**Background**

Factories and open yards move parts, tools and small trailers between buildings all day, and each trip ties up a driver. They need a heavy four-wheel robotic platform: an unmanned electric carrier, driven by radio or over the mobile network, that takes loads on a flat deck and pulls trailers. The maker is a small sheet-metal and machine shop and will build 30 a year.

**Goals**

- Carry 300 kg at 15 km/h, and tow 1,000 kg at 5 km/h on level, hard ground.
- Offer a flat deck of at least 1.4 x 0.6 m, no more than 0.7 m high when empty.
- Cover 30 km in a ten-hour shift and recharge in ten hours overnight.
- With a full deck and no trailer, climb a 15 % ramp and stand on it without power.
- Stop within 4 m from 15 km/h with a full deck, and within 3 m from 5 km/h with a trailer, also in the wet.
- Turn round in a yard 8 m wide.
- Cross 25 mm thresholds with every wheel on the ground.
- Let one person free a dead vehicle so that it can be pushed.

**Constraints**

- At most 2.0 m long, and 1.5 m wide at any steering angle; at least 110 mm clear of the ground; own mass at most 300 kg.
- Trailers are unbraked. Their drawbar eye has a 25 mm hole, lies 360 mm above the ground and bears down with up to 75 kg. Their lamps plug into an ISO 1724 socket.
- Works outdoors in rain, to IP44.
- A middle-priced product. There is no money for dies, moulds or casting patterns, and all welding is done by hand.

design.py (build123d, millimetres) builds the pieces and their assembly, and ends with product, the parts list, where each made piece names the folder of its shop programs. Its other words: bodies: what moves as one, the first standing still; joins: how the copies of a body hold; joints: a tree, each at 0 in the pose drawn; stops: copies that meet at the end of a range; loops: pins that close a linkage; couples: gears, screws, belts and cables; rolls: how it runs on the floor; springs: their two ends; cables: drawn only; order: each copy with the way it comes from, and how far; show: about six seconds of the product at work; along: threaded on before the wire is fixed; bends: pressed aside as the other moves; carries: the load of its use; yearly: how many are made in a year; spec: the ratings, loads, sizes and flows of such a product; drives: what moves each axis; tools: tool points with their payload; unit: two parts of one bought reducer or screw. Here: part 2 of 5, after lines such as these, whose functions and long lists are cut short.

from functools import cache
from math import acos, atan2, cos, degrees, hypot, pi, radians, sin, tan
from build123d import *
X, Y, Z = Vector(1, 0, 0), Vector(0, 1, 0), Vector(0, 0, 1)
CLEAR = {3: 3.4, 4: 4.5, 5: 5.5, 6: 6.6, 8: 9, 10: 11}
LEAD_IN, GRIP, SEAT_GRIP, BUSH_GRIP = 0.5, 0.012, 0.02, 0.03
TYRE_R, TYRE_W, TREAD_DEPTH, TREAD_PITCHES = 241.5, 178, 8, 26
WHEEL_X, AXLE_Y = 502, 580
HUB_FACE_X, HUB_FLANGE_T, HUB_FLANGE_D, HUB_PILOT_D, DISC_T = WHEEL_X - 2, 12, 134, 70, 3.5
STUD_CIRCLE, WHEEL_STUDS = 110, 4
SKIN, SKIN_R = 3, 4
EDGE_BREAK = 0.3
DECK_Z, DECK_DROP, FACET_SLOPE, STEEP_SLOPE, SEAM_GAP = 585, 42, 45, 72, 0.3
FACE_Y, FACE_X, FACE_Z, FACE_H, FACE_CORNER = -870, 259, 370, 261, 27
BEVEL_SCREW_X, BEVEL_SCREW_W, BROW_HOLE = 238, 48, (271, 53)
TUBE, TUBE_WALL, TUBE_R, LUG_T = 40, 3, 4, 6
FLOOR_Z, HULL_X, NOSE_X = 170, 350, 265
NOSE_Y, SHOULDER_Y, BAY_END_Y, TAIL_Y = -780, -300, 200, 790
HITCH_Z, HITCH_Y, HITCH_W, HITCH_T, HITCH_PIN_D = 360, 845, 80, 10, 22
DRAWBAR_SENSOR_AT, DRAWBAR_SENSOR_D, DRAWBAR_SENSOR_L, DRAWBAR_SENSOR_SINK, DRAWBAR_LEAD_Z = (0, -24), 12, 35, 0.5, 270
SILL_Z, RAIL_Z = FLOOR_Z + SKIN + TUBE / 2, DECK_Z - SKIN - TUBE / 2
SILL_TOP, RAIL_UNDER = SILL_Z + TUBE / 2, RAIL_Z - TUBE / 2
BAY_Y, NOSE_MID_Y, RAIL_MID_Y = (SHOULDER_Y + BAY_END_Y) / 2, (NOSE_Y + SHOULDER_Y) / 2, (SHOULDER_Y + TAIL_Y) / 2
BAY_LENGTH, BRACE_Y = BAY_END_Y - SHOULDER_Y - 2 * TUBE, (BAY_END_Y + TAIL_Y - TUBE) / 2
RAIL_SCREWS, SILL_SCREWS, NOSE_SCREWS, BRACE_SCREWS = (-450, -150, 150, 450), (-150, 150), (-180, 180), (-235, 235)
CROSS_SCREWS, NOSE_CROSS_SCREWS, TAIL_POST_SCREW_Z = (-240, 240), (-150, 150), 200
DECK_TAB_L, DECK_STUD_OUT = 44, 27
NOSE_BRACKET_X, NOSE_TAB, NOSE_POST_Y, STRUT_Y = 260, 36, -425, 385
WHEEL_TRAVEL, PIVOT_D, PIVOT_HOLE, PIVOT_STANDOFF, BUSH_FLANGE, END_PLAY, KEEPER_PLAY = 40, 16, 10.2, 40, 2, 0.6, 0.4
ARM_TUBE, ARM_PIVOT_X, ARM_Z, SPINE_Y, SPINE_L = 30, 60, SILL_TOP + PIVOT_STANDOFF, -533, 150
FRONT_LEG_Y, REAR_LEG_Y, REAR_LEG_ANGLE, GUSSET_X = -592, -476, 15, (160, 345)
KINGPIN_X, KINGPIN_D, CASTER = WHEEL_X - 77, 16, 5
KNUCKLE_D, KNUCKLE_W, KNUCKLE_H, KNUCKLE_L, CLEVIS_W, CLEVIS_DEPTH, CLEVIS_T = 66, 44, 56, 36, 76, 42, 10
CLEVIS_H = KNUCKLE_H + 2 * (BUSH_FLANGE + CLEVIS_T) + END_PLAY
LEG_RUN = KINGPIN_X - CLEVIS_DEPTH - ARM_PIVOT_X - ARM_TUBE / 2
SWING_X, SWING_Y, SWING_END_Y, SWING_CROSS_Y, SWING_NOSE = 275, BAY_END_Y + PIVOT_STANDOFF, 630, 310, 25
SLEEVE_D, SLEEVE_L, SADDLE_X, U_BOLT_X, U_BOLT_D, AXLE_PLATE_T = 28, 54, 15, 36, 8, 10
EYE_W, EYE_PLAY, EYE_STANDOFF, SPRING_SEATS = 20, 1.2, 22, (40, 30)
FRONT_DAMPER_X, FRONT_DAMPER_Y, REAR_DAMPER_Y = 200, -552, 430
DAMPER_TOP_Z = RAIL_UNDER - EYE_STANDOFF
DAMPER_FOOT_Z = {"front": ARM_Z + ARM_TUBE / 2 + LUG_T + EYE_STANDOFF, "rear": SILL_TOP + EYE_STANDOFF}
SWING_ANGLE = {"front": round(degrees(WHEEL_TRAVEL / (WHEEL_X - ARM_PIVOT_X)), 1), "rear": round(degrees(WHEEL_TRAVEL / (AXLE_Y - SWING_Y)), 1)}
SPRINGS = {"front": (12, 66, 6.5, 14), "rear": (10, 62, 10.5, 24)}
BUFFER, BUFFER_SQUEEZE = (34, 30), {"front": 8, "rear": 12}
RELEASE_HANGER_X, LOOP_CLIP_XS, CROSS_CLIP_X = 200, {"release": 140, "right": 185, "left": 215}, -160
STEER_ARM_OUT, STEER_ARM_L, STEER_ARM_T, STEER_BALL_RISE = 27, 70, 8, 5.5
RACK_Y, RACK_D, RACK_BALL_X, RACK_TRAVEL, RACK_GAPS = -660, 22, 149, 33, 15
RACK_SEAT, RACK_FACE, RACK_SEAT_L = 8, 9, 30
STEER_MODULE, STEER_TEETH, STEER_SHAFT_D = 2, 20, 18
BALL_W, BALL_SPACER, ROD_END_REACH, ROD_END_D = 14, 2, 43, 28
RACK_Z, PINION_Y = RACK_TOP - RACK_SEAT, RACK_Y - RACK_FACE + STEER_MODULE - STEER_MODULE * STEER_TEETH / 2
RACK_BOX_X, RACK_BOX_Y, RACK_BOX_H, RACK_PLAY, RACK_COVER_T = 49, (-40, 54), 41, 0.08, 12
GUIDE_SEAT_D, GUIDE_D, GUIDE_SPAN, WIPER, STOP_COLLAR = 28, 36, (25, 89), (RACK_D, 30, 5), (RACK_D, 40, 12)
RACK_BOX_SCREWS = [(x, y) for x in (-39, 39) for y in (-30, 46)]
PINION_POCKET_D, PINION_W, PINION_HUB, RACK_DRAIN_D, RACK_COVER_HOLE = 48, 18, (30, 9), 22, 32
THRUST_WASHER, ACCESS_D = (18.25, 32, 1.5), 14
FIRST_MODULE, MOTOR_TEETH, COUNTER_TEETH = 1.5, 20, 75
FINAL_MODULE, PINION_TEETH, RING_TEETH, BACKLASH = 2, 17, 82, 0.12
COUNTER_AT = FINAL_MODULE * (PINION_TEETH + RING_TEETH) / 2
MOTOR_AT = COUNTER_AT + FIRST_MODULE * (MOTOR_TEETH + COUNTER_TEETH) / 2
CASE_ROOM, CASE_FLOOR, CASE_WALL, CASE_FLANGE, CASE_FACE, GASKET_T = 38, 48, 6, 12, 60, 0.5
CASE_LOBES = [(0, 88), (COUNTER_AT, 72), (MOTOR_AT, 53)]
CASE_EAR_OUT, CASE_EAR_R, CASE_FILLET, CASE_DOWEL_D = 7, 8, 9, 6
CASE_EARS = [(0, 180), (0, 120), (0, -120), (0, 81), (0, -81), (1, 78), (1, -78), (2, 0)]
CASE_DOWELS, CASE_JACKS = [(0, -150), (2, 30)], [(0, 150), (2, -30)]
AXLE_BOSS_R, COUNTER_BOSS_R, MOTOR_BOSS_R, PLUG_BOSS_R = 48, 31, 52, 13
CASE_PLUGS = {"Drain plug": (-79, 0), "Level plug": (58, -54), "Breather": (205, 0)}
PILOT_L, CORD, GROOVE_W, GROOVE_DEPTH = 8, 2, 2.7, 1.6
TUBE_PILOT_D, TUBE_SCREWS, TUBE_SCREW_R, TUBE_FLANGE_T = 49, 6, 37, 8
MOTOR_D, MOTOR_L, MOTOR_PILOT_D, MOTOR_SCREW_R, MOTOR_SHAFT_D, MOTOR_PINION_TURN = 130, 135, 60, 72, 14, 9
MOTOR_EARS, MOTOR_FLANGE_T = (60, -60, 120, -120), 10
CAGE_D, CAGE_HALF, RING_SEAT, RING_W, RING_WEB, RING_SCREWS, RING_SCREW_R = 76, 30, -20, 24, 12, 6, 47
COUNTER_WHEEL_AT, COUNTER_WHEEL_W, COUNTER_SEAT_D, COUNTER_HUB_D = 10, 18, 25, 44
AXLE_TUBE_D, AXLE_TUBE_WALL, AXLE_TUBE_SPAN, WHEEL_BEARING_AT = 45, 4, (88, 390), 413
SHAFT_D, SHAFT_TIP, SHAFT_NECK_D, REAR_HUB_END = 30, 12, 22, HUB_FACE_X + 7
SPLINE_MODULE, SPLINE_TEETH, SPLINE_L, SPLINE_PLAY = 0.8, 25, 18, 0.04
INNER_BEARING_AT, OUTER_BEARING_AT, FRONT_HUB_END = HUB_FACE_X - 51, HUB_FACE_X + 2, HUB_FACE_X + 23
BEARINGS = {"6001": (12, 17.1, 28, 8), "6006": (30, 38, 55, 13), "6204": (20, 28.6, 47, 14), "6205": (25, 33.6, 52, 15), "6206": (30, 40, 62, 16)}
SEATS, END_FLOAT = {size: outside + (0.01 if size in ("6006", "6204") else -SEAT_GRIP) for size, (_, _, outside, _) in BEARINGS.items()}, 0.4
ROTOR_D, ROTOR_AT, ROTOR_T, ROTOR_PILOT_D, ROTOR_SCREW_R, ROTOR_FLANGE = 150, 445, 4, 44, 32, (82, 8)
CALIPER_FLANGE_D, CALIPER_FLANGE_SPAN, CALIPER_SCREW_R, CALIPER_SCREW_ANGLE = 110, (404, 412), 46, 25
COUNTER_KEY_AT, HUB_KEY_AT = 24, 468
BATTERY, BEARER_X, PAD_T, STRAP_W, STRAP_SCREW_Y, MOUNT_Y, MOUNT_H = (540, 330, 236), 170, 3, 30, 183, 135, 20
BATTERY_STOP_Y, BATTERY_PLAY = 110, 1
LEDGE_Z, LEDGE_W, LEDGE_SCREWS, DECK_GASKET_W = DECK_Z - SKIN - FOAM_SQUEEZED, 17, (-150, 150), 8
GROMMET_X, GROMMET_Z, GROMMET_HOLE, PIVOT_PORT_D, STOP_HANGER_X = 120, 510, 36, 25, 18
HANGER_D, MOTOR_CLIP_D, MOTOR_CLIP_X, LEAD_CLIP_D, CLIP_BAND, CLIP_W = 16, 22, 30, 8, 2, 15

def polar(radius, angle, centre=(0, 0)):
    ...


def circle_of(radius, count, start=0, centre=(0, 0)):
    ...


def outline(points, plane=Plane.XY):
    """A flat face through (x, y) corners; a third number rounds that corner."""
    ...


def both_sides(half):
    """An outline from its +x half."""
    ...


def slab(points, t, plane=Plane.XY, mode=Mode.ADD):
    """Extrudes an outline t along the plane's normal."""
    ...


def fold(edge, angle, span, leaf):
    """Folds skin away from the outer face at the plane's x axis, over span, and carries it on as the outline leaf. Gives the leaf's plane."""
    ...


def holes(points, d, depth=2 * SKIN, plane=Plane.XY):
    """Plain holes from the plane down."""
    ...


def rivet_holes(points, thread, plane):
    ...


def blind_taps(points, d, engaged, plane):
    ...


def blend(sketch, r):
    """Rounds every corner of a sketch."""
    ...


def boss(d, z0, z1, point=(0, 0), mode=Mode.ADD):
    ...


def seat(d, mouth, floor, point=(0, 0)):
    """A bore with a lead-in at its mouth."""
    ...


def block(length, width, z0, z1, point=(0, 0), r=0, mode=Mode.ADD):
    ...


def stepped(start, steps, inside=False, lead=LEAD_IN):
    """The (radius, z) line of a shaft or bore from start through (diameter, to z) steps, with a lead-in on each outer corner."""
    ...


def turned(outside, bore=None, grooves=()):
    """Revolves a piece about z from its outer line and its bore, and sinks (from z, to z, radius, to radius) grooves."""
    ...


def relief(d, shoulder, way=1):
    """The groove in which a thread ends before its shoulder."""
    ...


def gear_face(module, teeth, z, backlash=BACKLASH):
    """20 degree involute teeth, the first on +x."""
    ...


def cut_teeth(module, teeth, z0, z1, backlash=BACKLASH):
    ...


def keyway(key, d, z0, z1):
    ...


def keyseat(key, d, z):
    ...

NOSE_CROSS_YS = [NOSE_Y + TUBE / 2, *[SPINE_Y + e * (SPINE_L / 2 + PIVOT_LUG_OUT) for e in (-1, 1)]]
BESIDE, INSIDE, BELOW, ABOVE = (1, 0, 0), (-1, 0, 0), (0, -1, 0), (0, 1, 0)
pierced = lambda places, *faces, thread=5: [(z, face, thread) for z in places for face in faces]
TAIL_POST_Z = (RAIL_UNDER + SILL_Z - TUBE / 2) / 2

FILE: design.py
TUBES = {"Top rail": (TAIL_Y - SHOULDER_Y, pierced(RAIL_SCREWS, BESIDE) + pierced([BAY_Y - RAIL_MID_Y + y for y in LEDGE_SCREWS], INSIDE)),
         "Cross rail": (2 * (HULL_X - TUBE), pierced(CROSS_SCREWS, BESIDE)),
         "Damper rail": (2 * (HULL_X - TUBE), pierced((*NOSE_CROSS_SCREWS, STOP_HANGER_X, RELEASE_HANGER_X), BELOW)),
         "Sill": (BAY_LENGTH, pierced(SILL_SCREWS, BESIDE, BELOW)),
         "Cross sill": (2 * HULL_X, pierced(CROSS_SCREWS, BESIDE, BELOW)),
         "Battery bearer": (BAY_LENGTH, pierced((-STRAP_SCREW_Y, STRAP_SCREW_Y), ABOVE, thread=6)),
         "Nose rail": (SHOULDER_Y - NOSE_Y, pierced(NOSE_SCREWS, BESIDE, BELOW)),
         "Nose cross tube": (2 * (NOSE_X - TUBE), pierced(NOSE_CROSS_SCREWS, BELOW)),
         "Post": (RAIL_UNDER - SILL_TOP, pierced((0,), BESIDE, thread=0)),
         "Strut": (RAIL_UNDER - HITCH_Z - TUBE / 2, pierced((0,), BESIDE, thread=0)),
         "Tail post": (RAIL_UNDER - SILL_Z + TUBE / 2, pierced((TAIL_POST_SCREW_Z - TAIL_POST_Z,), BESIDE, ABOVE)),
         "Brace": (TAIL_Y - TUBE - BAY_END_Y, pierced(BRACE_SCREWS, BESIDE)),
         "Swing cross tube": (2 * SWING_X - TUBE, pierced((0,), BELOW, thread=0) + pierced((MOTOR_CLIP_X, *LOOP_CLIP_XS.values()), ABOVE) + pierced((CROSS_CLIP_X,), BESIDE))}
VENT_D = 5


def box_tube(size, length, wall=TUBE_WALL, r=TUBE_R):
    with BuildSketch(Plane.XY.offset(-length / 2)) as section:
        RectangleRounded(size, size, r)
        RectangleRounded(size - 2 * wall, size - 2 * wall, r - wall, mode=Mode.SUBTRACT)
    extrude(section.sketch, length)


@cache
def make_frame_tube(name):
    length, drilled = TUBES[name]
    with BuildPart() as tube:
        box_tube(TUBE, length)
        for z, face, thread in drilled:
            plane = Plane(Vector(face) * TUBE / 2 + Z * z, z_dir=face)
            if thread:
                rivet_holes([(0, 0)], thread, plane)
            else:
                holes([(0, 0)], VENT_D, plane=plane)
        if name == "Tail post":
            chamfer(tube.edges().group_by(Axis.Z)[0], EDGE_BREAK)
    return tube.part


def lug(width, standoff, nose_r, hole, t=LUG_T):
    """A plate about z = 0 that stands on its edge y = 0."""
    with BuildSketch(Plane.XY.offset(-t / 2)) as shape:
        reach = hypot(width / 2, standoff)
        touch = polar(nose_r, degrees(atan2(-standoff, width / 2) + acos(nose_r / reach)), (0, standoff))
        with BuildLine():
            Polyline((-touch[0], touch[1]), (-width / 2, 0), (width / 2, 0), touch)
            ThreePointArc(touch, (0, standoff + nose_r), (-touch[0], touch[1]))
        make_face()
        with Locations((0, standoff)):
            Circle(hole / 2, mode=Mode.SUBTRACT)
    extrude(shape.sketch, t)


@cache
def make_pivot_lug():
    with BuildPart() as plate:
        lug(TUBE, PIVOT_STANDOFF, 18, PIVOT_HOLE)
    return plate.part


@cache
def make_damper_lug():
    with BuildPart() as plate:
        lug(TUBE - 2 * TUBE_R, EYE_STANDOFF, 15, 10.4)
    return plate.part


@cache
def make_deck_tab():
    """Its upper weld lies in the rail's corner radius, and is ground flush for the deck."""
    with BuildPart() as tab:
        slab([(0, -TUBE / 2), (DECK_TAB_L, -TUBE / 2, 12), (DECK_TAB_L, TUBE / 2, 12), (0, TUBE / 2)], -LUG_T)
        holes([(DECK_STUD_OUT, 0)], 8)
    return tab.part


@cache
def make_nose_bracket():
    """Drawn as (forward of the front post, above the panel's middle); its tabs lie behind the two bevels."""
    slant, depth = sin(radians(FACET_SLOPE)), 2 * SKIN + SKIN_R
    corner, way = Vector(NOSE_Y - FACE_Y, FACE_H / 2), Vector(-slant, slant)
    low, high = (corner + way * (BEVEL_SCREW_W + e * NOSE_TAB / 2) - Vector(slant, slant) * depth for e in (-1, 1))
    leaf_l = NOSE_BRACKET_X - BEVEL_SCREW_X - SKIN_R - SKIN
    half = [(0, high.Y), (high.X, high.Y), (low.X, low.Y), (low.X, low.Y - 12), (low.X - 22, low.Y - 40, 10)]
    with BuildPart() as bracket:
        slab([*[(p[0], -p[1], *p[2:]) for p in half], *half[::-1]], -SKIN)
        for e in (-1, 1):
            middle, span = (low + high) / 2, NOSE_TAB / 2
            tab = fold(Plane((middle.X, e * middle.Y, 0), (e * slant, -slant, 0), Z), 90, (-span, span), both_sides([(span, 0), (span, leaf_l + 11, 4)]))
            rivet_holes([(0, leaf_l)], 5, tab)
    return bracket.part


@cache
def make_battery_stop():
    """Stands on the sill's middle, and leads the battery in."""
    reach = HULL_X - TUBE / 2 - BATTERY[0] / 2 - BATTERY_PLAY
    with BuildPart() as stop:
        slab([(-reach, 0), (TUBE / 2 - TUBE_R, 0), (TUBE / 2 - TUBE_R, 10, 4), (10 - reach, 46, 4), (-reach, 28, 10)], LUG_T, Plane.XY.offset(-LUG_T / 2))
    return stop.part


STEER_PLATE_Y = NOSE_CROSS_YS[0] + TUBE / 2, NOSE_CROSS_YS[1] - TUBE / 2


@cache
def make_steering_plate():
    """Origin under the pinion."""
    y0, y1 = (y - PINION_Y for y in STEER_PLATE_Y)
    with BuildPart() as plate:
        block(2 * RACK_BOX_X + 40, y1 - y0, -LUG_T, 0, (0, (y0 + y1) / 2))
        holes(RACK_BOX_SCREWS, CLEAR[6])
    return plate.part


LANYARD_EYE, HANDLE_Z, HANDLE_D, HANDLE_L = (25, -32), 34, 10, 90


@cache
def make_hitch_jaw():
    """Origin on the pin. The drawbar sensor's thread, M12 x 1, is cut in line through both welded jaws."""
    back, nose = TAIL_Y - TUBE + TUBE_R - HITCH_Y, 30
    with BuildPart() as jaw:
        slab(both_sides([(HITCH_W / 2, back, 3), (HITCH_W / 2, nose, nose)]), HITCH_T)
        holes([(0, 0)], HITCH_PIN_D + 2, HITCH_T, Plane.XY.offset(HITCH_T))
        holes([LANYARD_EYE], 8, HITCH_T, Plane.XY.offset(HITCH_T))
        holes([DRAWBAR_SENSOR_AT], DRAWBAR_SENSOR_D, HITCH_T, Plane.XY.offset(HITCH_T))
    return jaw.part


HITCH_CLIP_Z = -TUBE - 2 * HITCH_T - 2.5
HITCH_PIN = stepped(HITCH_CLIP_Z - 12, [(HITCH_PIN_D, 0), (30, HANDLE_Z + 11)], lead=2)


@cache
def make_hitch_pin():
    """Takes a drawbar eye of 25; a dowel through its head is the handle."""
    with BuildPart() as pin:
        turned(HITCH_PIN)
        holes([(0, 0)], CLEAR[4], HITCH_PIN_D, Plane((HITCH_PIN_D / 2, 0, HITCH_CLIP_Z), z_dir=X))
        holes([(0, 0)], HANDLE_D, HANDLE_L, Plane((HANDLE_L / 2, 0, HANDLE_Z), z_dir=X))
    return pin.part


@cache
def make_hitch_clip():
    r = HITCH_PIN_D / 2 + 2
    with BuildPart() as clip:
        with BuildLine() as wire:
            Line((-28, 0), (32, 0))
            TangentArc((32, 0), (32, 16), tangent=(1, 0))
            Spline((32, 16), polar(r + 5, 35), polar(r, 65), tangents=((-1, 0), polar(1, 155)))
            bow = CenterArc((0, 0), r, 65, 65)
            JernArc(bow @ 1, bow % 1, 6, -80)
        with BuildSketch(Plane((-28, 0, 0), z_dir=X)):
            Circle(2)
        sweep(path=wire.line)
    return clip.part


# ---------------------------------------------------------------- Suspension

PIN_PLAY, PIN_LEAD, KINGPIN_HEAD, KINGPIN_FLATS, KINGPIN_GRIP = 0.05, 0.3, (24, 8), 21, CLEVIS_H + END_PLAY
KINGPIN = stepped(-KINGPIN_GRIP - 21, [(12, -KINGPIN_GRIP), (KINGPIN_D - PIN_PLAY, 0), KINGPIN_HEAD], lead=PIN_LEAD)
KINGPIN_RELIEF, KEEPER = relief(12, -KINGPIN_GRIP, -1), (26, 10)


@cache
def make_kingpin():
    """Head on z = 0. The nut tightens on the shoulder; a flat of the head lies against the keeper, so the pin can't turn in the ears."""
    with BuildPart() as pin:
        turned(KINGPIN, grooves=[KINGPIN_RELIEF])
        for s in (-1, 1):
            block(KINGPIN_HEAD[0], 4, 0, KINGPIN_HEAD[1], (0, s * (KINGPIN_FLATS / 2 + 2)), mode=Mode.SUBTRACT)
    return pin.part


@cache
def make_pin_keeper():
    with BuildPart() as keeper:
        block(*KEEPER, 0, LUG_T, r=2)
    return keeper.part


# Half the length of each hollow pin
PIVOT_PINS = {name: length / 2 + BUSH_FLANGE + END_PLAY / 2 for name, length in (("Wishbone pin", SPINE_L), ("Swing pin", SLEEVE_L))}
pivot_pin_lines = lambda half: (stepped(-half, [(PIVOT_D - PIN_PLAY, half)], lead=PIN_LEAD), stepped(-half, [(PIVOT_HOLE, half)], True, PIN_LEAD))


@cache
def make_pivot_pin(name):
    """An M10 screw through it clamps it between both lugs; only the bushes turn and wear."""
    with BuildPart() as pin:
        turned(*pivot_pin_lines(PIVOT_PINS[name]))
    return pin.part


@cache
def make_bush(d):
    """ISO 4379 flanged bronze bush with graphite plugs; the flange stands on z = 0."""
    with BuildPart() as bush:
        turned(stepped(-20, [(d + 4 + BUSH_GRIP, 0), (d + 10, BUSH_FLANGE)], lead=0.4), stepped(-20, [(d, BUSH_FLANGE)], True, 0.4))
    return bush.part


@cache
def make_wishbone_spine():
    with BuildPart() as spine:
        block(ARM_TUBE, ARM_TUBE, -SPINE_L / 2, SPINE_L / 2)
        boss(PIVOT_D + 4, -SPINE_L / 2, SPINE_L / 2, mode=Mode.SUBTRACT)
    return spine.part


LEGS = {"Front leg": (LEG_RUN, 0), "Rear leg": (LEG_RUN / cos(radians(REAR_LEG_ANGLE)), REAR_LEG_ANGLE)}


@cache
def make_leg(name):
    """30 x 30 x 3 tube, both ends sawn at the same mitre, with a vent."""
    length, mitre = LEGS[name]
    with BuildPart() as leg:
        box_tube(ARM_TUBE, length + ARM_TUBE)
        for e in (-1, 1):
            split(bisect_by=Plane((0, 0, e * length / 2), z_dir=(-e * tan(radians(mitre)), 0, e)), keep=Keep.BOTTOM)
        holes([(0, 0)], VENT_D, TUBE / 4, Plane((ARM_TUBE / 2, 0, 0), z_dir=BESIDE))
    return leg.part


def rear_leg_y(x):
    return REAR_LEG_Y - (x - ARM_PIVOT_X - ARM_TUBE / 2) * tan(radians(REAR_LEG_ANGLE))


@cache
def make_wishbone_plate():
    """Ties the legs together and carries the damper; origin under the damper."""
    inner, outer = GUSSET_X
    corners = [(inner, FRONT_LEG_Y - 9), (outer, FRONT_LEG_Y - 9), (outer, rear_leg_y(outer) + 9), (inner, rear_leg_y(inner) + 9)]
    with BuildPart() as plate:
        slab([(x - FRONT_DAMPER_X, y - FRONT_DAMPER_Y, 6) for x, y in corners], LUG_T, Plane.XY.offset(-LUG_T / 2))
    return plate.part


@cache
def make_clevis_back():
    """Closes the wishbone's legs; it laps half of each ear, which leaves a corner for the weld."""
    with BuildPart() as back:
        block(CLEVIS_W, CLEVIS_H - CLEVIS_T, 0, CLEVIS_T, r=2)
    return back.part


@cache
def make_clevis_ear():
    with BuildPart() as ear:
        lug(CLEVIS_W - 6, CLEVIS_DEPTH - CLEVIS_T, 20, KINGPIN_D, CLEVIS_T)
    return ear.part


@cache
def make_steering_arm():
    """Origin on the kingpin."""
    root, ball = -KNUCKLE_W / 2, 14
    with BuildPart() as arm:
        slab([(-KNUCKLE_L / 2 + 2, root), (STEER_ARM_OUT - ball - 8, -STEER_ARM_L - ball, 12), (STEER_ARM_OUT + ball + 3, -STEER_ARM_L - ball, 13), (STEER_ARM_OUT + ball - 3, -STEER_ARM_L + 16, 16),
              (KNUCKLE_L / 2 - 2, root - 16, 8), (KNUCKLE_L / 2 - 2, root)], STEER_ARM_T, Plane.XY.offset(-STEER_ARM_T / 2))
        holes([(STEER_ARM_OUT, -STEER_ARM_L)], 10.2, STEER_ARM_T, Plane.XY.offset(STEER_ARM_T / 2))
    return arm.part


# Knuckles, hubs, half shafts and axle tubes lie along z, which is measured from the vehicle's middle plane
INNER_BEARING_END, OUTER_BEARING_END = INNER_BEARING_AT + BEARINGS["6206"][3], OUTER_BEARING_AT + BEARINGS["6205"][3]
STUB_SHOULDER, STUB_FILLET, KNUCKLE_SPAN = OUTER_BEARING_END - 1, 0.8, (KINGPIN_X - KNUCKLE_L / 2, KINGPIN_X + KNUCKLE_L / 2)
KNUCKLE = stepped(KNUCKLE_SPAN[0], [(KNUCKLE_D, KNUCKLE_SPAN[1]), (38, INNER_BEARING_AT), (29.99, INNER_BEARING_END - 0.5), (24.99, STUB_SHOULDER), (16, STUB_SHOULDER + 27)])
STUB_RELIEF = relief(16, STUB_SHOULDER)
HUB_BACK, HUB_FLOAT = HUB_FACE_X - HUB_FLANGE_T, 0.2
FRONT_HUB = stepped(INNER_BEARING_AT - 1, [(76, HUB_BACK), (HUB_FLANGE_D, HUB_FACE_X), (HUB_PILOT_D - 0.2, FRONT_HUB_END)])
FRONT_HUB_BORE = stepped(INNER_BEARING_AT - 1, [(SEATS["6206"], INNER_BEARING_END), (54, INNER_BEARING_END + 20), (45, OUTER_BEARING_AT - HUB_FLOAT), (SEATS["6205"], FRONT_HUB_END)], True)
CAP_R = BEARINGS["6205"][2] / 2
CAP_GROOVE = (FRONT_HUB_END - 4.2, FRONT_HUB_END - 2, CAP_R - 0.1, CAP_R + 0.6)
# The nut's clamp runs through both inner rings and the spacer, and none of it through the balls
HUB_SPACER = stepped(INNER_BEARING_END, [(37, INNER_BEARING_END + 10), (33, OUTER_BEARING_AT)], lead=0.3), stepped(INNER_BEARING_END, [(25.2, OUTER_BEARING_AT)], True, 0.3)


@cache
def make_knuckle():
    """Kingpin block and stub axle in one piece, with no weld between them; the kingpin lies along x."""
    with BuildPart() as knuckle:
        turned(KNUCKLE, grooves=[STUB_RELIEF])
        for z in (KNUCKLE_SPAN[1], INNER_BEARING_AT, INNER_BEARING_END - 0.5):
            fillet(knuckle.edges().filter_by_position(Axis.Z, z - 0.01, z + 0.01).filter_by(GeomType.CIRCLE).sort_by(SortBy.RADIUS)[0], STUB_FILLET)
        block(KNUCKLE_H, KNUCKLE_W, KNUCKLE[0][1], KNUCKLE[-1][1], mode=Mode.INTERSECT)
        holes([(0, 0)], KINGPIN_D + 4, KNUCKLE_H, Plane((KNUCKLE_H / 2, 0, KINGPIN_X), z_dir=X))
    return knuckle.part


@cache
def make_front_hub():
    """Wheel face: 4 x M10 on PCD 110."""
    with BuildPart() as hub:
        turned(FRONT_HUB, FRONT_HUB_BORE, [CAP_GROOVE])
        holes(circle_of(STUD_CIRCLE / 2, WHEEL_STUDS, 45), 10, HUB_FLANGE_T, Plane.XY.offset(HUB_FACE_X))
    return hub.part


@cache
def make_hub_spacer():
    with BuildPart() as spacer:
        turned(*HUB_SPACER)
    return spacer.part


@cache
def make_hub_cap():
    with BuildPart() as cap:
        section = [(-1.3, -4), (-0.3, -4), (0.45, -2.6), (0.45, -2.05), (-0.05, -2.05), (-0.05, 0), (2, 0), (2, 1.5), (0, 1.5), (0, 23, 6), (-CAP_R, 23), (-CAP_R, 21.7), (-1.3, 21.7, 4.7)]
        revolve(outline([(CAP_R + r, *rest) for r, *rest in section], Plane.XZ), Axis.Z)
    return cap.part


SWING_ARM_SPAN = -SWING_NOSE, SWING_END_Y - SWING_Y
SLEEVE = stepped(-SLEEVE_L / 2, [(SLEEVE_D - 0.1, SLEEVE_L / 2)]), stepped(-SLEEVE_L / 2, [(PIVOT_D + 4, SLEEVE_L / 2)], True)
U_BOLT_R = (AXLE_TUBE_D + U_BOLT_D) / 2
AXLE_PLATE_Z = SILL_Z - TUBE / 2 - AXLE_PLATE_T
U_BOLT_LEG = TYRE_R - AXLE_PLATE_Z + 13


@cache
def make_swing_arm():
    with BuildPart() as arm:
        box_tube(TUBE, SWING_ARM_SPAN[1] - SWING_ARM_SPAN[0])
        holes([(0, 0)], SLEEVE_D, TUBE, Plane((TUBE / 2, 0, -sum(SWING_ARM_SPAN) / 2), z_dir=X))
        ends = arm.edges().group_by(Axis.Z)
        chamfer(ends[0] + ends[-1], EDGE_BREAK)
    return arm.part


@cache
def make_pivot_sleeve():
    with BuildPart() as sleeve:
        turned(*SLEEVE)
    return sleeve.part


@cache
def make_axle_plate():
    """Lies across the underside of the swing arm, and takes two U-bolts."""
    with BuildPart() as plate:
        block(2 * (U_BOLT_X + 16), 2 * (U_BOLT_R + 16), 0, AXLE_PLATE_T, r=10)
        holes([(a * U_BOLT_X, b * U_BOLT_R) for a in (-1, 1) for b in (-1, 1)], CLEAR[8], AXLE_PLATE_T, Plane.XY.offset(AXLE_PLATE_T))
    return plate.part


@cache
def make_axle_saddle():
    """Origin on the axle; it stands on the swing arm and takes the drive's reaction."""
    foot = SILL_TOP - TYRE_R
    with BuildPart() as saddle:
        slab(both_sides([(44, foot), (44, foot + 8), (29, -4)]), LUG_T, Plane.XY.offset(-LUG_T / 2))
        boss(AXLE_TUBE_D, -LUG_T, LUG_T, mode=Mode.SUBTRACT)
    return saddle.part


@cache
def make_u_bolt():
    with BuildPart() as bolt:
        with BuildLine(Plane.XZ) as rod:
            Line((-U_BOLT_R, -U_BOLT_LEG), (-U_BOLT_R, 0))
            ThreePointArc((-U_BOLT_R, 0), (0, U_BOLT_R), (U_BOLT_R, 0))
            Line((U_BOLT_R, 0), (U_BOLT_R, -U_BOLT_LEG))
        with BuildSketch(Plane((-U_BOLT_R, 0, -U_BOLT_LEG))):
            Circle(U_BOLT_D / 2)
        sweep(path=rod.line)
    return bolt.part


def damper_length(end, angle=0):
    """Eye to eye, with the arm swung up by angle."""
    lever, rise = (FRONT_DAMPER_X - ARM_PIVOT_X, DAMPER_FOOT_Z[end] - ARM_Z) if end == "front" else (REAR_DAMPER_Y - SWING_Y, DAMPER_FOOT_Z[end] - SILL_Z)
    foot = Vector(lever, rise).rotate(Axis.Z, angle)
    return (Vector(lever, rise + DAMPER_TOP_Z - DAMPER_FOOT_Z[end]) - foot).length


STROKES = {end: (damper_length(end) - damper_length(end, a), damper_length(end, -a) - damper_length(end)) for end, a in SWING_ANGLE.items()}
PISTON_AT, PISTON_H, SEAT_THREAD, SEAT_SPAN = 80, 10, 36, (18, 38)
buffer_at = lambda end: damper_length(end) - SEAT_SPAN[1] - BUFFER[1]


def damper_eye(z, way, d, start, end):
    """An eye about y at z, its stem, and a collar from start to end further on."""
    with Locations(Plane.XZ), Locations((0, z)):
        Cylinder(13, EYE_W)
    boss(18, z + way * 8, z + way * end)
    boss(d, z + way * start, z + way * end)
    with Locations(Plane.XZ), Locations((0, z)):
        Cylinder(5.1, EYE_W, mode=Mode.SUBTRACT)


@cache
def make_damper_tube(end):
    """Origin in the lower eye; its top meets the buffer in bump, and the piston its rebound cushion in droop."""
    bump, droop = STROKES[end]
    with BuildPart() as tube:
        damper_eye(0, 1, SPRINGS[end][1], SPRING_SEATS[0] - 6, SPRING_SEATS[0])
        boss(38, SPRING_SEATS[0], buffer_at(end) - bump + BUFFER_SQUEEZE[end])
        boss(32, PISTON_AT - bump, PISTON_AT + PISTON_H + droop, mode=Mode.SUBTRACT)
        boss(12.1, PISTON_AT, damper_length(end), mode=Mode.SUBTRACT)
    return tube.part


@cache
def make_damper_rod(end):
    top = damper_length(end)
    with BuildPart() as rod:
        damper_eye(top, -1, SEAT_THREAD, *SEAT_SPAN)
        boss(12, PISTON_AT, top - SPRING_SEATS[1])
        boss(31.9, PISTON_AT, PISTON_AT + PISTON_H)
    return rod.part


@cache
def make_buffer():
    d, length = BUFFER
    with BuildPart() as buffer:
        turned([(d / 2 - 5, 0), (d / 2, 8), (d / 2 - 2, length / 2), (d / 2, length - 8), (d / 2, length)], [(6, 0), (6, length)])
    return buffer.part


def spring_length(end):
    return damper_length(end) - sum(SPRING_SEATS)


@cache
def make_spring(end):
    wire, outer = SPRINGS[end][:2]
    with BuildPart() as spring:
        boss(outer, 0, spring_length(end))
        boss(outer - 2 * wire, 0, spring_length(end), mode=Mode.SUBTRACT)
    return spring.part

# ---------------------------------------------------------------- Steering

def kingpin_place(s):
    """The kingpin's axis at the height of the wheel's middle."""
    return Pos(s * KINGPIN_X, -AXLE_Y, TYRE_R) * Rot(-CASTER, 0, 0)


def tie_ends(s):
    return Vector(s * RACK_BALL_X, RACK_Y, ARM_Z), (kingpin_place(s) * Pos(s * STEER_ARM_OUT, -STEER_ARM_L, STEER_BALL_RISE)).position


TIE_LENGTH = (tie_ends(1)[1] - tie_ends(1)[0]).length
TIE_THREAD = 30
TIE_HALF = round(TIE_LENGTH / 2 - ROD_END_REACH + 16)
TIE_ROD = stepped(-TIE_HALF, [(10, TIE_THREAD - TIE_HALF), (14, TIE_HALF - TIE_THREAD), (10, TIE_HALF)])
TIE_RELIEFS = [relief(10, e * (TIE_HALF - TIE_THREAD), e) for e in (-1, 1)]
RACK_HALF, RACK_PITCH = RACK_BALL_X + RACK_SEAT_L / 2, pi * STEER_MODULE
RACK_TOOTHED, RACK_AXIS = RACK_GAPS * RACK_PITCH / 2, (RACK_Y - PINION_Y, RACK_Z - SILL_TOP)
RACK_FLOOR = RACK_AXIS[1] - PINION_W / 2 - THRUST_WASHER[2]
PINION_FOOT = RACK_FLOOR + THRUST_WASHER[2]
PINION_TOP = PINION_FOOT + PINION_W + PINION_HUB[1]
STEER_PINION = (stepped(PINION_FOOT, [(STEER_MODULE * (STEER_TEETH + 2), PINION_FOOT + PINION_W), (PINION_HUB[0], PINION_TOP)]),
                stepped(PINION_FOOT, [(STEER_SHAFT_D, PINION_TOP)], True))
STEER_KEY_AT = (PINION_FOOT + PINION_TOP) / 2
GEARMOTOR_Z, GEARMOTOR_H = RACK_BOX_H + RACK_COVER_T, 64
WORM_Y, WORM_Z, STEER_MOTOR_END = -40, GEARMOTOR_Z + 40, 190
SENSOR_SCREWS = [(-27, 0), (27, 0)]


@cache
def make_tie_rod():
    with BuildPart() as rod:
        turned(TIE_ROD, grooves=TIE_RELIEFS)
    return rod.part


@cache
def make_rod_end():
    """ISO 12240-4 rod end M10: ball at the origin, bolt along z, shank along +x."""
    with BuildPart() as eye:
        boss(ROD_END_D, -5.25, 5.25)
        block(14, 14, -5, 5, (14, 0))
        with Locations(Plane.YZ), Locations((0, 0, (18 + ROD_END_REACH) / 2)):
            Cylinder(8, ROD_END_REACH - 18)
        holes([(0, 0)], 10, 20, Plane.YZ.offset(ROD_END_REACH))
        Sphere(9.55, mode=Mode.SUBTRACT)
    return eye.part


@cache
def make_rod_end_ball():
    with BuildPart() as ball:
        Sphere(9.5)
        Box(20, 20, BALL_W, mode=Mode.INTERSECT)
        boss(10.1, -BALL_W, BALL_W, mode=Mode.SUBTRACT)
    return ball.part


def rack_flat():
    """The land of the teeth, seen from above; it runs out in the cutter's radius."""
    return both_sides([(RACK_TOOTHED + 4, -RACK_FACE - 24, 6), (RACK_TOOTHED + 4, -RACK_FACE, 6)])


@cache
def make_rack():
    """Ground bar along x, teeth toward -y, with a seat for a rod end on top of each end."""
    line, root = STEER_MODULE - RACK_FACE, 2.25 * STEER_MODULE - RACK_FACE
    half_gap = lambda y: (RACK_PITCH / 2 + BACKLASH) / 2 + (line - y) * tan(radians(20))
    gap = outline(both_sides([(half_gap(-RACK_D / 2), -RACK_D / 2), (half_gap(root), root, 0.5)]), Plane.XY.offset(-RACK_D / 2))
    with BuildPart() as rack:
        Cylinder(RACK_D / 2, 2 * RACK_HALF, rotation=(0, 90, 0))
        slab(rack_flat(), RACK_D, Plane.XY.offset(-RACK_D / 2), Mode.SUBTRACT)
        with GridLocations(RACK_PITCH, 0, RACK_GAPS, 1):
            add(Solid.extrude(gap, Z * RACK_D), mode=Mode.SUBTRACT)
        for s in (-1, 1):
            block(RACK_SEAT_L, RACK_D, RACK_SEAT, RACK_D, (s * RACK_BALL_X, 0), mode=Mode.SUBTRACT)
        holes([(s * RACK_BALL_X, 0) for s in (-1, 1)], 10, RACK_D, Plane.XY.offset(RACK_D / 2))
    return rack.part


RACK_GUIDE = (stepped(GUIDE_SPAN[0], [(GUIDE_SEAT_D + BUSH_GRIP, RACK_BOX_X), (GUIDE_D, GUIDE_SPAN[1])]),
              stepped(GUIDE_SPAN[0], [(RACK_D + RACK_PLAY, GUIDE_SPAN[1] - WIPER[2] - 0.5), (WIPER[1], GUIDE_SPAN[1])], True))


@cache
def make_rack_guide():
    """Bronze bush with the wiper's seat; the stop collar meets its end at full lock. z is measured from the pinion."""
    with BuildPart() as guide:
        turned(*RACK_GUIDE)
    return guide.part


@cache
def make_stop_collar():
    """Slit collar with its clamp screw."""
    bore, outside, width = STOP_COLLAR
    with BuildPart() as collar:
        turned(stepped(0, [(outside, width)]), [(bore / 2, 0), (bore / 2, width)])
        block(outside / 2, 1.5, 0, width, (outside / 4, 0), mode=Mode.SUBTRACT)
        with Locations(Plane.XZ), Locations(((bore + outside) / 4, width / 2)):
            Cylinder(2.5, 16)
    return collar.part


@cache
def make_steering_pinion():
    with BuildPart() as pinion:
        turned(*STEER_PINION)
        fillet(pinion.edges().filter_by(GeomType.CIRCLE).filter_by(lambda e: abs(e.radius - PINION_HUB[0] / 2) < 0.01).sort_by(Axis.Z)[0], 0.5)
        cut_teeth(STEER_MODULE, STEER_TEETH, PINION_FOOT, PINION_FOOT + PINION_W)
        keyway("Steering key", STEER_SHAFT_D, PINION_FOOT, PINION_TOP)
    return pinion.part


STEER_BEARING_Z = RACK_FLOOR - BEARINGS["6001"][3]
RACK_BOX_OUTLINE = both_sides([(RACK_BOX_X, y, 4) for y in RACK_BOX_Y])


@cache
def make_rack_housing():
    """Origin under the pinion. It is packed with grease, and closed by steering plate, cover and wipers."""
    with BuildPart() as housing:
        slab(RACK_BOX_OUTLINE, RACK_BOX_H)
        with Locations(Plane.YZ), Locations(RACK_AXIS):
            Cylinder(GUIDE_SEAT_D / 2, 2 * RACK_BOX_X, mode=Mode.SUBTRACT)
        boss(PINION_POCKET_D, RACK_FLOOR, RACK_BOX_H, mode=Mode.SUBTRACT)
        seat(SEATS["6001"], RACK_FLOOR, STEER_BEARING_Z)
        boss(RACK_DRAIN_D, 0, RACK_BOX_H, mode=Mode.SUBTRACT)
        holes(RACK_BOX_SCREWS, CLEAR[6], RACK_BOX_H, Plane.XY.offset(RACK_BOX_H))
    return housing.part


@cache
def make_rack_cover():
    with BuildPart() as cover:
        slab(RACK_BOX_OUTLINE, -RACK_COVER_T)
        holes(RACK_BOX_SCREWS, CLEAR[6], RACK_COVER_T)
        holes([(0, 0)], RACK_COVER_HOLE, RACK_COVER_T)
    return cover.part


@cache
def make_steering_gearmotor():
    top = GEARMOTOR_Z + GEARMOTOR_H
    with BuildPart() as motor:
        block(2 * RACK_BOX_X, RACK_BOX_Y[1] - RACK_BOX_Y[0], GEARMOTOR_Z, GEARMOTOR_Z + 16, (0, sum(RACK_BOX_Y) / 2), 8)
        boss(RACK_COVER_HOLE - 0.3, GEARMOTOR_Z - 3, GEARMOTOR_Z)
        boss(84, GEARMOTOR_Z, top)
        with Locations(Plane.YZ), Locations((WORM_Y, WORM_Z)):
            for d, x0, x1 in ((40, -48, 52), (80, 52, 60), (76, 60, STEER_MOTOR_END - 20), (70, STEER_MOTOR_END - 20, STEER_MOTOR_END)):
                boss(d, x0, x1)
        boss(STEER_SHAFT_D + 0.1, GEARMOTOR_Z - 3, top, mode=Mode.SUBTRACT)
        boss(66.2, WORM_Z - 10.1, WORM_Z + 10.1, mode=Mode.SUBTRACT)
        holes(RACK_BOX_SCREWS, 6, 16, Plane.XY.offset(GEARMOTOR_Z + 16))
        holes(SENSOR_SCREWS, 4, 10, Plane.XY.offset(top))
    return motor.part


@cache
def make_steering_shaft():
    """The gearmotor's output, with its worm wheel."""
    with BuildPart() as shaft:
        turned(stepped(STEER_BEARING_Z, [(BEARINGS["6001"][0] + GRIP / 2, RACK_FLOOR), (STEER_SHAFT_D, WORM_Z - 10), (66, WORM_Z + 10), (STEER_SHAFT_D, GEARMOTOR_Z + GEARMOTOR_H + 2)], lead=0.4))
        keyseat("Steering key", STEER_SHAFT_D, STEER_KEY_AT)
    return shaft.part


@cache
def make_steering_sensor():
    """Reads the magnet in the end of the output shaft."""
    with BuildPart() as sensor:
        block(66, 16, 0, 4, r=8)
        boss(40, 0, 20)
        block(12, 14, 6, 16, (0, 24), 2)
        boss(STEER_SHAFT_D + 4, 0, 3, mode=Mode.SUBTRACT)
        holes(SENSOR_SCREWS, CLEAR[4], 4, Plane.XY.offset(4))
    return sensor.part


# ---------------------------------------------------------------- Rear axle

def lobes(grow=0, circles=CASE_LOBES):
    """The outline stretched round circles (x, radius) that lie on the x axis, largest first."""
    leans = [degrees(acos((r0 - r1) / (x1 - x0))) for (x0, r0), (x1, r1) in zip(circles, circles[1:])]
    turns, edges = [180, *leans, 0], []
    for e in (-1, 1):
        for k, (x, r) in enumerate(circles):
            edges.append(Edge.make_three_point_arc(*[polar(r + grow, e * a, (x, 0)) for a in (turns[k], (turns[k] + turns[k + 1]) / 2, turns[k + 1])]))
        for lean, pair in zip(leans, zip(circles, circles[1:])):
            edges.append(Edge.make_line(*[polar(r + grow, e * lean, (x, 0)) for x, r in pair]))
    return Face(Wire(edges))


def on_wall(spots):
    return [polar(CASE_LOBES[k][1] + CASE_WALL + CASE_EAR_OUT, angle, (CASE_LOBES[k][0], 0)) for k, angle in spots]


TUBE_BOLTS, MOTOR_BOLTS = circle_of(TUBE_SCREW_R, TUBE_SCREWS, 30), [polar(MOTOR_SCREW_R, angle, (MOTOR_AT, 0)) for angle in MOTOR_EARS]
# Two of the motor's screws stand outside the wall, on columns that take a screw of the joint at their other end
FLANGE_SCREWS, COLUMNS, CASE_PINS, JACK_TAPS = on_wall(CASE_EARS), MOTOR_BOLTS[:2], on_wall(CASE_DOWELS), on_wall(CASE_JACKS)
CASE_SCREWS, CASE_SPLIT = FLANGE_SCREWS + COLUMNS, GASKET_T / 2
# Blind, so that no oil runs out along them: thread, length engaged and places
TUBE_TAPS, MOTOR_TAPS, COLUMN_TAPS = (8, 12, TUBE_BOLTS), (6, 10, MOTOR_BOLTS), (6, 13, COLUMNS)
CAGE_BEARING_END, COUNTER_BEARING_END, PILOT_AT = CASE_ROOM + BEARINGS["6006"][3], CASE_ROOM + BEARINGS["6204"][3], CASE_FACE - PILOT_L
CORD_AT = CASE_FACE - PILOT_L / 2
cord_groove = lambda d: (CORD_AT - GROOVE_W / 2, CORD_AT + GROOVE_W / 2, d / 2 - GROOVE_DEPTH, d / 2)
COUNTER_SINK_D, COUNTER_SINK, DOWEL_HOLES = 36, 1, {1: CASE_DOWEL_D, -1: CASE_DOWEL_D + 0.05}


@cache
def motor_arms(count, centre=(MOTOR_AT, 0), turn=0):
    """From the motor's axis out to its first screws."""
    with BuildSketch() as arms:
        for angle in MOTOR_EARS[:count]:
            with Locations(polar(MOTOR_SCREW_R / 2, angle + turn, centre)):
                SlotCenterToCenter(MOTOR_SCREW_R, 2 * CASE_EAR_R, angle + turn)
    return arms.sketch


@cache
def case_flange():
    with BuildSketch() as flange:
        add([lobes(CASE_WALL + 2), motor_arms(len(COLUMNS))])
        with Locations(*FLANGE_SCREWS, *CASE_PINS, *JACK_TAPS):
            Circle(CASE_EAR_R)
        blend(flange, CASE_FILLET)
    return flange.face()


@cache
def case_wall(s):
    with BuildSketch() as wall:
        add(lobes(CASE_WALL))
        if s > 0:
            add(motor_arms(len(COLUMNS)))
            blend(wall, CASE_FILLET)
    return wall.face()


def case_bosses(s):
    """Bosses on the outside of the half toward s, as (middle, radius)."""
    return [((0, 0), AXLE_BOSS_R), ((COUNTER_AT, 0), COUNTER_BOSS_R)] + ([((MOTOR_AT, 0), MOTOR_BOSS_R)] if s > 0 else [(p, PLUG_BOSS_R) for p in CASE_PLUGS.values()])


def case_pads(s):
    """The bosses, with a rib along the middle that ties them together."""
    with BuildSketch() as pads:
        for point, r in case_bosses(s):
            with Locations(point):
                Circle(r)
        with Locations((COUNTER_AT / 2, 0)):
            Rectangle(COUNTER_AT, 16)
        if s > 0:
            add(motor_arms(len(MOTOR_BOLTS)))
        blend(pads, 6)
    return pads.sketch


def case_seats(s):
    """Bores for bearings and pilots: diameter, mouth and floor from the joint, and middle."""
    return [(SEATS["6006"], CASE_ROOM, CAGE_BEARING_END + END_FLOAT / 2, (0, 0)), (SEATS["6204"], CASE_ROOM, COUNTER_BEARING_END + END_FLOAT / 2, (COUNTER_AT, 0)),
            (TUBE_PILOT_D, CASE_FACE, CAGE_BEARING_END, (0, 0)), *[(MOTOR_PILOT_D, CASE_FACE, CASE_ROOM, (MOTOR_AT, 0))] * (s > 0)]


def case_half(s):
    """What both halves of the gear case share; s is the side of the joint that the half lies on."""
    for face, z0, z1, mode in ((case_flange(), CASE_SPLIT, CASE_FLANGE, Mode.ADD), (case_wall(s), CASE_FLANGE, CASE_FLOOR, Mode.ADD),
                               (case_pads(s), CASE_FLOOR, CASE_FACE, Mode.ADD), (lobes(), CASE_SPLIT, CASE_ROOM, Mode.SUBTRACT)):
        extrude(Pos(0, 0, s * z0) * face, z1 - z0, dir=Z * s, mode=mode)
    for d, mouth, floor, point in case_seats(s):
        seat(d, s * mouth, s * floor, point)
    for d, engaged, points in (TUBE_TAPS, MOTOR_TAPS)[:1 + (s > 0)]:
        blind_taps([(x, s * y) for x, y in points], d, engaged, Plane(Z * s * CASE_FACE, X, Z * s))
    for d, end, points in ((DOWEL_HOLES[s], CASE_FLANGE, CASE_PINS), (COUNTER_SINK_D, COUNTER_BEARING_END + COUNTER_SINK, [(COUNTER_AT, 0)])):
        for point in points:
            boss(d, 0, s * end, point, Mode.SUBTRACT)


@cache
def make_gear_case():
    """The half that carries the motor, which comes off without opening the case: pilot 60, 4 x M6 on PCD 144."""
    with BuildPart() as case:
        case_half(1)
        holes(FLANGE_SCREWS, 6, CASE_FLANGE, Plane.XY.offset(CASE_FLANGE))
        blind_taps(COLUMNS, *COLUMN_TAPS[:2], Plane(Z * CASE_SPLIT, X, -Z))
    return case.part


@cache
def make_gear_cover():
    """The half with the oil plugs, and two M6 threads to jack it off the other."""
    with BuildPart() as cover:
        case_half(-1)
        holes(CASE_SCREWS, CLEAR[6], CASE_FLANGE)
        holes(JACK_TAPS, 6, CASE_FLANGE)
        holes(CASE_PLUGS.values(), 12, CASE_FACE)
    return cover.part


@cache
def make_case_gasket():
    with BuildPart() as gasket:
        extrude(Pos(0, 0, -CASE_SPLIT) * case_flange(), GASKET_T, dir=Z)
        extrude(lobes(), GASKET_T, both=True, mode=Mode.SUBTRACT)
        holes(CASE_SCREWS + CASE_PINS, CLEAR[6], GASKET_T, Plane.XY.offset(CASE_SPLIT))
    return gasket.part


tip_d = lambda module, teeth: module * (teeth + 2)
RING_BORE, JOURNAL_D = CAGE_D + 0.04, BEARINGS["6204"][0] + GRIP
RING_GEAR = stepped(RING_SEAT, [(tip_d(FINAL_MODULE, RING_TEETH), RING_SEAT + RING_W)]), stepped(RING_SEAT, [(RING_BORE, RING_SEAT + RING_WEB), (142, RING_SEAT + RING_W)], True)
PINION_SPAN = RING_SEAT - 2, RING_SEAT + RING_W + 2
COUNTERSHAFT = stepped(-COUNTER_BEARING_END, [(JOURNAL_D, -CASE_ROOM), (28, PINION_SPAN[0]), (tip_d(FINAL_MODULE, PINION_TEETH), PINION_SPAN[1]), (28, COUNTER_WHEEL_AT),
                                              (COUNTER_SEAT_D, CASE_ROOM - 0.5), (JOURNAL_D, COUNTER_BEARING_END)])
SUPPORT_WASHER = (COUNTER_SEAT_D, 35, 2)
COUNTER_HUB_END = CASE_ROOM - SUPPORT_WASHER[2]
COUNTER_WHEEL = (stepped(COUNTER_WHEEL_AT, [(tip_d(FIRST_MODULE, COUNTER_TEETH), COUNTER_WHEEL_AT + COUNTER_WHEEL_W), (COUNTER_HUB_D, COUNTER_HUB_END)]),
                 stepped(COUNTER_WHEEL_AT, [(COUNTER_SEAT_D, COUNTER_HUB_END)], True))
MOTOR_PINION_SPAN = COUNTER_WHEEL_AT - 2, COUNTER_WHEEL_AT + COUNTER_WHEEL_W + 2
MOTOR_PINION = stepped(MOTOR_PINION_SPAN[0], [(tip_d(FIRST_MODULE, MOTOR_TEETH), MOTOR_PINION_SPAN[1])]), stepped(MOTOR_PINION_SPAN[0], [(MOTOR_SHAFT_D, MOTOR_PINION_SPAN[1])], True)


@cache
def make_ring_gear():
    with BuildPart() as gear:
        turned(*RING_GEAR)
        fillet(gear.edges().filter_by_position(Axis.Z, RING_SEAT + RING_WEB - 0.1, RING_SEAT + RING_WEB + 0.1).filter_by(GeomType.CIRCLE).sort_by(SortBy.RADIUS)[-1], 0.5)
        cut_teeth(FINAL_MODULE, RING_TEETH, RING_SEAT, RING_SEAT + RING_W)
        holes(circle_of(RING_SCREW_R, RING_SCREWS), CLEAR[8], RING_WEB, Plane.XY.offset(RING_SEAT + RING_WEB))
    return gear.part


@cache
def make_countershaft():
    with BuildPart() as shaft:
        turned(COUNTERSHAFT)
        cut_teeth(FINAL_MODULE, PINION_TEETH, *PINION_SPAN)
        keyseat("Counter key", COUNTER_SEAT_D, COUNTER_KEY_AT)
    return shaft.part


@cache
def make_counter_wheel():
    with BuildPart() as gear:
        turned(*COUNTER_WHEEL)
        fillet(gear.edges().filter_by(GeomType.CIRCLE).filter_by(lambda e: abs(e.radius - COUNTER_HUB_D / 2) < 0.01).sort_by(Axis.Z)[0], 0.5)
        cut_teeth(FIRST_MODULE, COUNTER_TEETH, COUNTER_WHEEL_AT, COUNTER_WHEEL_AT + COUNTER_WHEEL_W)
        keyway("Counter key", COUNTER_SEAT_D, COUNTER_WHEEL_AT, COUNTER_HUB_END)
    return gear.part


@cache
def make_motor_pinion():
    with BuildPart() as gear:
        turned(*MOTOR_PINION)
        cut_teeth(FIRST_MODULE, MOTOR_TEETH, *MOTOR_PINION_SPAN)
        keyway("Motor key", MOTOR_SHAFT_D, *MOTOR_PINION_SPAN)
    return gear.part


SIDE_GEAR_R, SPIDER_R, BEVEL_BACK, CROSS_PIN_D = 24, 17, 23, 14


@cache
def make_differential_cage():
    with BuildPart() as cage:
        turned(stepped(-CAGE_BEARING_END, [(30 + GRIP, -CASE_ROOM), (36, RING_SEAT - 8), (112, RING_SEAT), (CAGE_D, CAGE_HALF), (36, CASE_ROOM), (30 + GRIP, CAGE_BEARING_END)]),
               stepped(-CAGE_BEARING_END, [(SHAFT_NECK_D + 0.3, -CAGE_HALF - 0.1), (28.1, -BEVEL_BACK - 0.1), (62, BEVEL_BACK + 0.1), (28.1, CAGE_HALF + 0.1), (SHAFT_NECK_D + 0.3, CAGE_BEARING_END)], True, 0.3))
        slab(both_sides([(19, -6, 6), (19, BEVEL_BACK - 1, 6)]), CAGE_D, Plane.XZ.offset(-CAGE_D / 2), Mode.SUBTRACT)
        with Locations(Plane.YZ):
            Cylinder(CROSS_PIN_D / 2, CAGE_D - 6)
        holes(circle_of(RING_SCREW_R, RING_SCREWS), CLEAR[8], 8, Plane.XY.offset(RING_SEAT))
    return cage.part


@cache
def make_side_gear():
    with BuildPart() as gear:
        turned([(SIDE_GEAR_R * 0.7, SPIDER_R * 0.7), (SIDE_GEAR_R, SPIDER_R), (SIDE_GEAR_R - 4, BEVEL_BACK), (14, BEVEL_BACK), (14, CAGE_HALF)])
        extrude(scale(gear_face(SPLINE_MODULE, SPLINE_TEETH, 0, 0), 1.004, about=(0, 0, 0), mode=Mode.PRIVATE), CAGE_HALF, dir=Z, mode=Mode.SUBTRACT)
    return gear.part


@cache
def make_spider_gear():
    with BuildPart() as gear:
        turned([(SPIDER_R * 0.7 - 0.1, SIDE_GEAR_R * 0.7), (SPIDER_R - 0.1, SIDE_GEAR_R), (9, 29.6)], [(CROSS_PIN_D / 2 + 0.03, SIDE_GEAR_R * 0.7), (CROSS_PIN_D / 2 + 0.03, 29.6)])
    return gear.part


SEAL_D, SEAL_W, SEAL_GRIP, CLIP_T, SPIGOT_L = 35, 7, 0.2, 2, 8
WHEEL_BEARING_END = WHEEL_BEARING_AT + BEARINGS["6205"][3]
TUBE_SPIGOT_D = AXLE_TUBE_D - 2 * AXLE_TUBE_WALL - 0.4
TUBE_FLANGE = (stepped(PILOT_AT, [(TUBE_PILOT_D - 0.05, CASE_FACE), (2 * AXLE_BOSS_R - 2, CASE_FACE + TUBE_FLANGE_T), (AXLE_TUBE_D, AXLE_TUBE_SPAN[0]), (TUBE_SPIGOT_D, AXLE_TUBE_SPAN[0] + SPIGOT_L)]),
               stepped(PILOT_AT, [(SEAL_D, PILOT_AT + SEAL_W), (SHAFT_D + 1.5, AXLE_TUBE_SPAN[0] + SPIGOT_L)], True))
BEARING_HOUSING = (stepped(AXLE_TUBE_SPAN[1] - SPIGOT_L, [(TUBE_SPIGOT_D, AXLE_TUBE_SPAN[1]), (AXLE_TUBE_D, CALIPER_FLANGE_SPAN[0]), (CALIPER_FLANGE_D, CALIPER_FLANGE_SPAN[1]), (66, WHEEL_BEARING_END + 7)]),
                   stepped(AXLE_TUBE_SPAN[1] - SPIGOT_L, [(SHAFT_D + 1.5, WHEEL_BEARING_AT - 2), (44, WHEEL_BEARING_AT), (52, WHEEL_BEARING_END + 7)], True))
CLIP_GROOVE = (WHEEL_BEARING_END, WHEEL_BEARING_END + CLIP_T + 0.15, 25.9, 27.5)  # DIN 472, bore 52
SHAFT_SHOULDER = REAR_HUB_END - 2
# Ground for seal, bearing and hub: diameter, from and to
SPLINE_END, NECK_AT = SHAFT_TIP + SPLINE_L, SHAFT_TIP + SPLINE_L + 15
SHAFT_SEATS = [(SHAFT_NECK_D, NECK_AT, CASE_FACE + 10), (25 + GRIP, WHEEL_BEARING_AT, WHEEL_BEARING_END), (24.98, WHEEL_BEARING_END, SHAFT_SHOULDER)]
# Behind the spline a shallow cone leads the seal's lip up to its seat
HALF_SHAFT = [*stepped(SHAFT_TIP, [(tip_d(SPLINE_MODULE, SPLINE_TEETH), NECK_AT - 3)], lead=1)[:2], (tip_d(SPLINE_MODULE, SPLINE_TEETH) / 2, NECK_AT - 3), (SHAFT_NECK_D / 2, NECK_AT),
              *stepped(NECK_AT, [SHAFT_SEATS[0][::2], (SHAFT_D, WHEEL_BEARING_AT), SHAFT_SEATS[1][::2], SHAFT_SEATS[2][::2], (16, SHAFT_SHOULDER + 31)])[2:]]
SHAFT_RELIEF = relief(16, SHAFT_SHOULDER)
# The hob runs out in a waist just under the spline's root: from z, to z, radius, and that of its corners
SPLINE_WAIST = (SPLINE_END, SPLINE_END + 11, SPLINE_MODULE * (SPLINE_TEETH / 2 - 1.25) - 0.1, 2)
REAR_HUB_AT, ROTOR_FACE = WHEEL_BEARING_END + 9, ROTOR_AT + ROTOR_T
HUB_COLLAR = stepped(WHEEL_BEARING_END, [(33, REAR_HUB_AT)], lead=0.3), stepped(WHEEL_BEARING_END, [(25.1, REAR_HUB_AT)], True, 0.3)
REAR_HUB = (stepped(REAR_HUB_AT, [(ROTOR_PILOT_D - 0.05, ROTOR_FACE), (ROTOR_FLANGE[0], HUB_BACK), (HUB_FLANGE_D, HUB_FACE_X), (HUB_PILOT_D - 0.2, REAR_HUB_END)]),
            stepped(REAR_HUB_AT, [(25, REAR_HUB_END)], True))
HUB_WAIST = (ROTOR_FACE + ROTOR_FLANGE[1], HUB_BACK, ROTOR_PILOT_D / 2, ROTOR_FLANGE[0] / 2 + 1)
ROTOR_SCREWS, CALIPER_SCREWS = circle_of(ROTOR_SCREW_R, 4, 45), [polar(CALIPER_SCREW_R, e * CALIPER_SCREW_ANGLE) for e in (-1, 1)]


@cache
def make_tube_flange():
    """Bolts the axle tube to the gear case and holds the shaft seal."""
    with BuildPart() as flange:
        turned(*TUBE_FLANGE, [cord_groove(TUBE_PILOT_D)])
        holes(TUBE_BOLTS, CLEAR[8], TUBE_FLANGE_T, Plane.XY.offset(CASE_FACE + TUBE_FLANGE_T))
    return flange.part


@cache
def make_axle_tube():
    with BuildPart() as tube:
        boss(AXLE_TUBE_D, *AXLE_TUBE_SPAN)
        boss(AXLE_TUBE_D - 2 * AXLE_TUBE_WALL, *AXLE_TUBE_SPAN, mode=Mode.SUBTRACT)
    return tube.part


@cache
def make_bearing_housing():
    """Its flange carries the brake caliper. Seat, shoulder and groove are cut on the welded axle tube, to within 0.05 of the axis of its pilot."""
    with BuildPart() as housing:
        turned(*BEARING_HOUSING, [CLIP_GROOVE])
        holes(CALIPER_SCREWS, CLEAR[8], CALIPER_FLANGE_SPAN[1] - CALIPER_FLANGE_SPAN[0], Plane.XY.offset(CALIPER_FLANGE_SPAN[1]))
    return housing.part


@cache
def make_half_shaft():
    """An involute spline engages the side gear; a key drives the hub."""
    z0, z1, r, corner = SPLINE_WAIST
    with BuildPart() as shaft:
        turned(HALF_SHAFT, grooves=[SHAFT_RELIEF])
        revolve(outline([(r, z0, corner), (SHAFT_D, z0), (SHAFT_D, z1), (r, z1, corner)], Plane.XZ), Axis.Z, mode=Mode.SUBTRACT)
        cut_teeth(SPLINE_MODULE, SPLINE_TEETH, SHAFT_TIP, z0 + corner, SPLINE_PLAY)
        keyseat("Hub key", 25, HUB_KEY_AT)
    return shaft.part


@cache
def make_hub_collar():
    """Takes the nut's clamp from the hub to the bearing's inner ring; it has no keyway."""
    with BuildPart() as collar:
        turned(*HUB_COLLAR)
    return collar.part


@cache
def make_rear_hub():
    """Wheel face: 4 x M10 on PCD 110. Brake rotor: 4 x M8 on PCD 64."""
    with BuildPart() as hub:
        turned(*REAR_HUB, [HUB_WAIST])
        keyway("Hub key", 25, REAR_HUB_AT, REAR_HUB_END)
        holes(circle_of(STUD_CIRCLE / 2, WHEEL_STUDS, 45), 10, HUB_FLANGE_T, Plane.XY.offset(HUB_FACE_X))
        holes(ROTOR_SCREWS, 8, ROTOR_FLANGE[1], Plane.XY.offset(HUB_WAIST[0]))
    return hub.part


@cache
def make_brake_rotor():
    with BuildPart() as rotor:
        turned([(ROTOR_D / 2, ROTOR_AT), (ROTOR_D / 2, ROTOR_FACE)], [(ROTOR_PILOT_D / 2, ROTOR_AT), (ROTOR_PILOT_D / 2, ROTOR_FACE)])
        holes(ROTOR_SCREWS, CLEAR[8], ROTOR_T, Plane.XY.offset(ROTOR_FACE))
        holes(circle_of(ROTOR_D / 2 - 12, 12), 6, ROTOR_T, Plane.XY.offset(ROTOR_FACE))
    return rotor.part
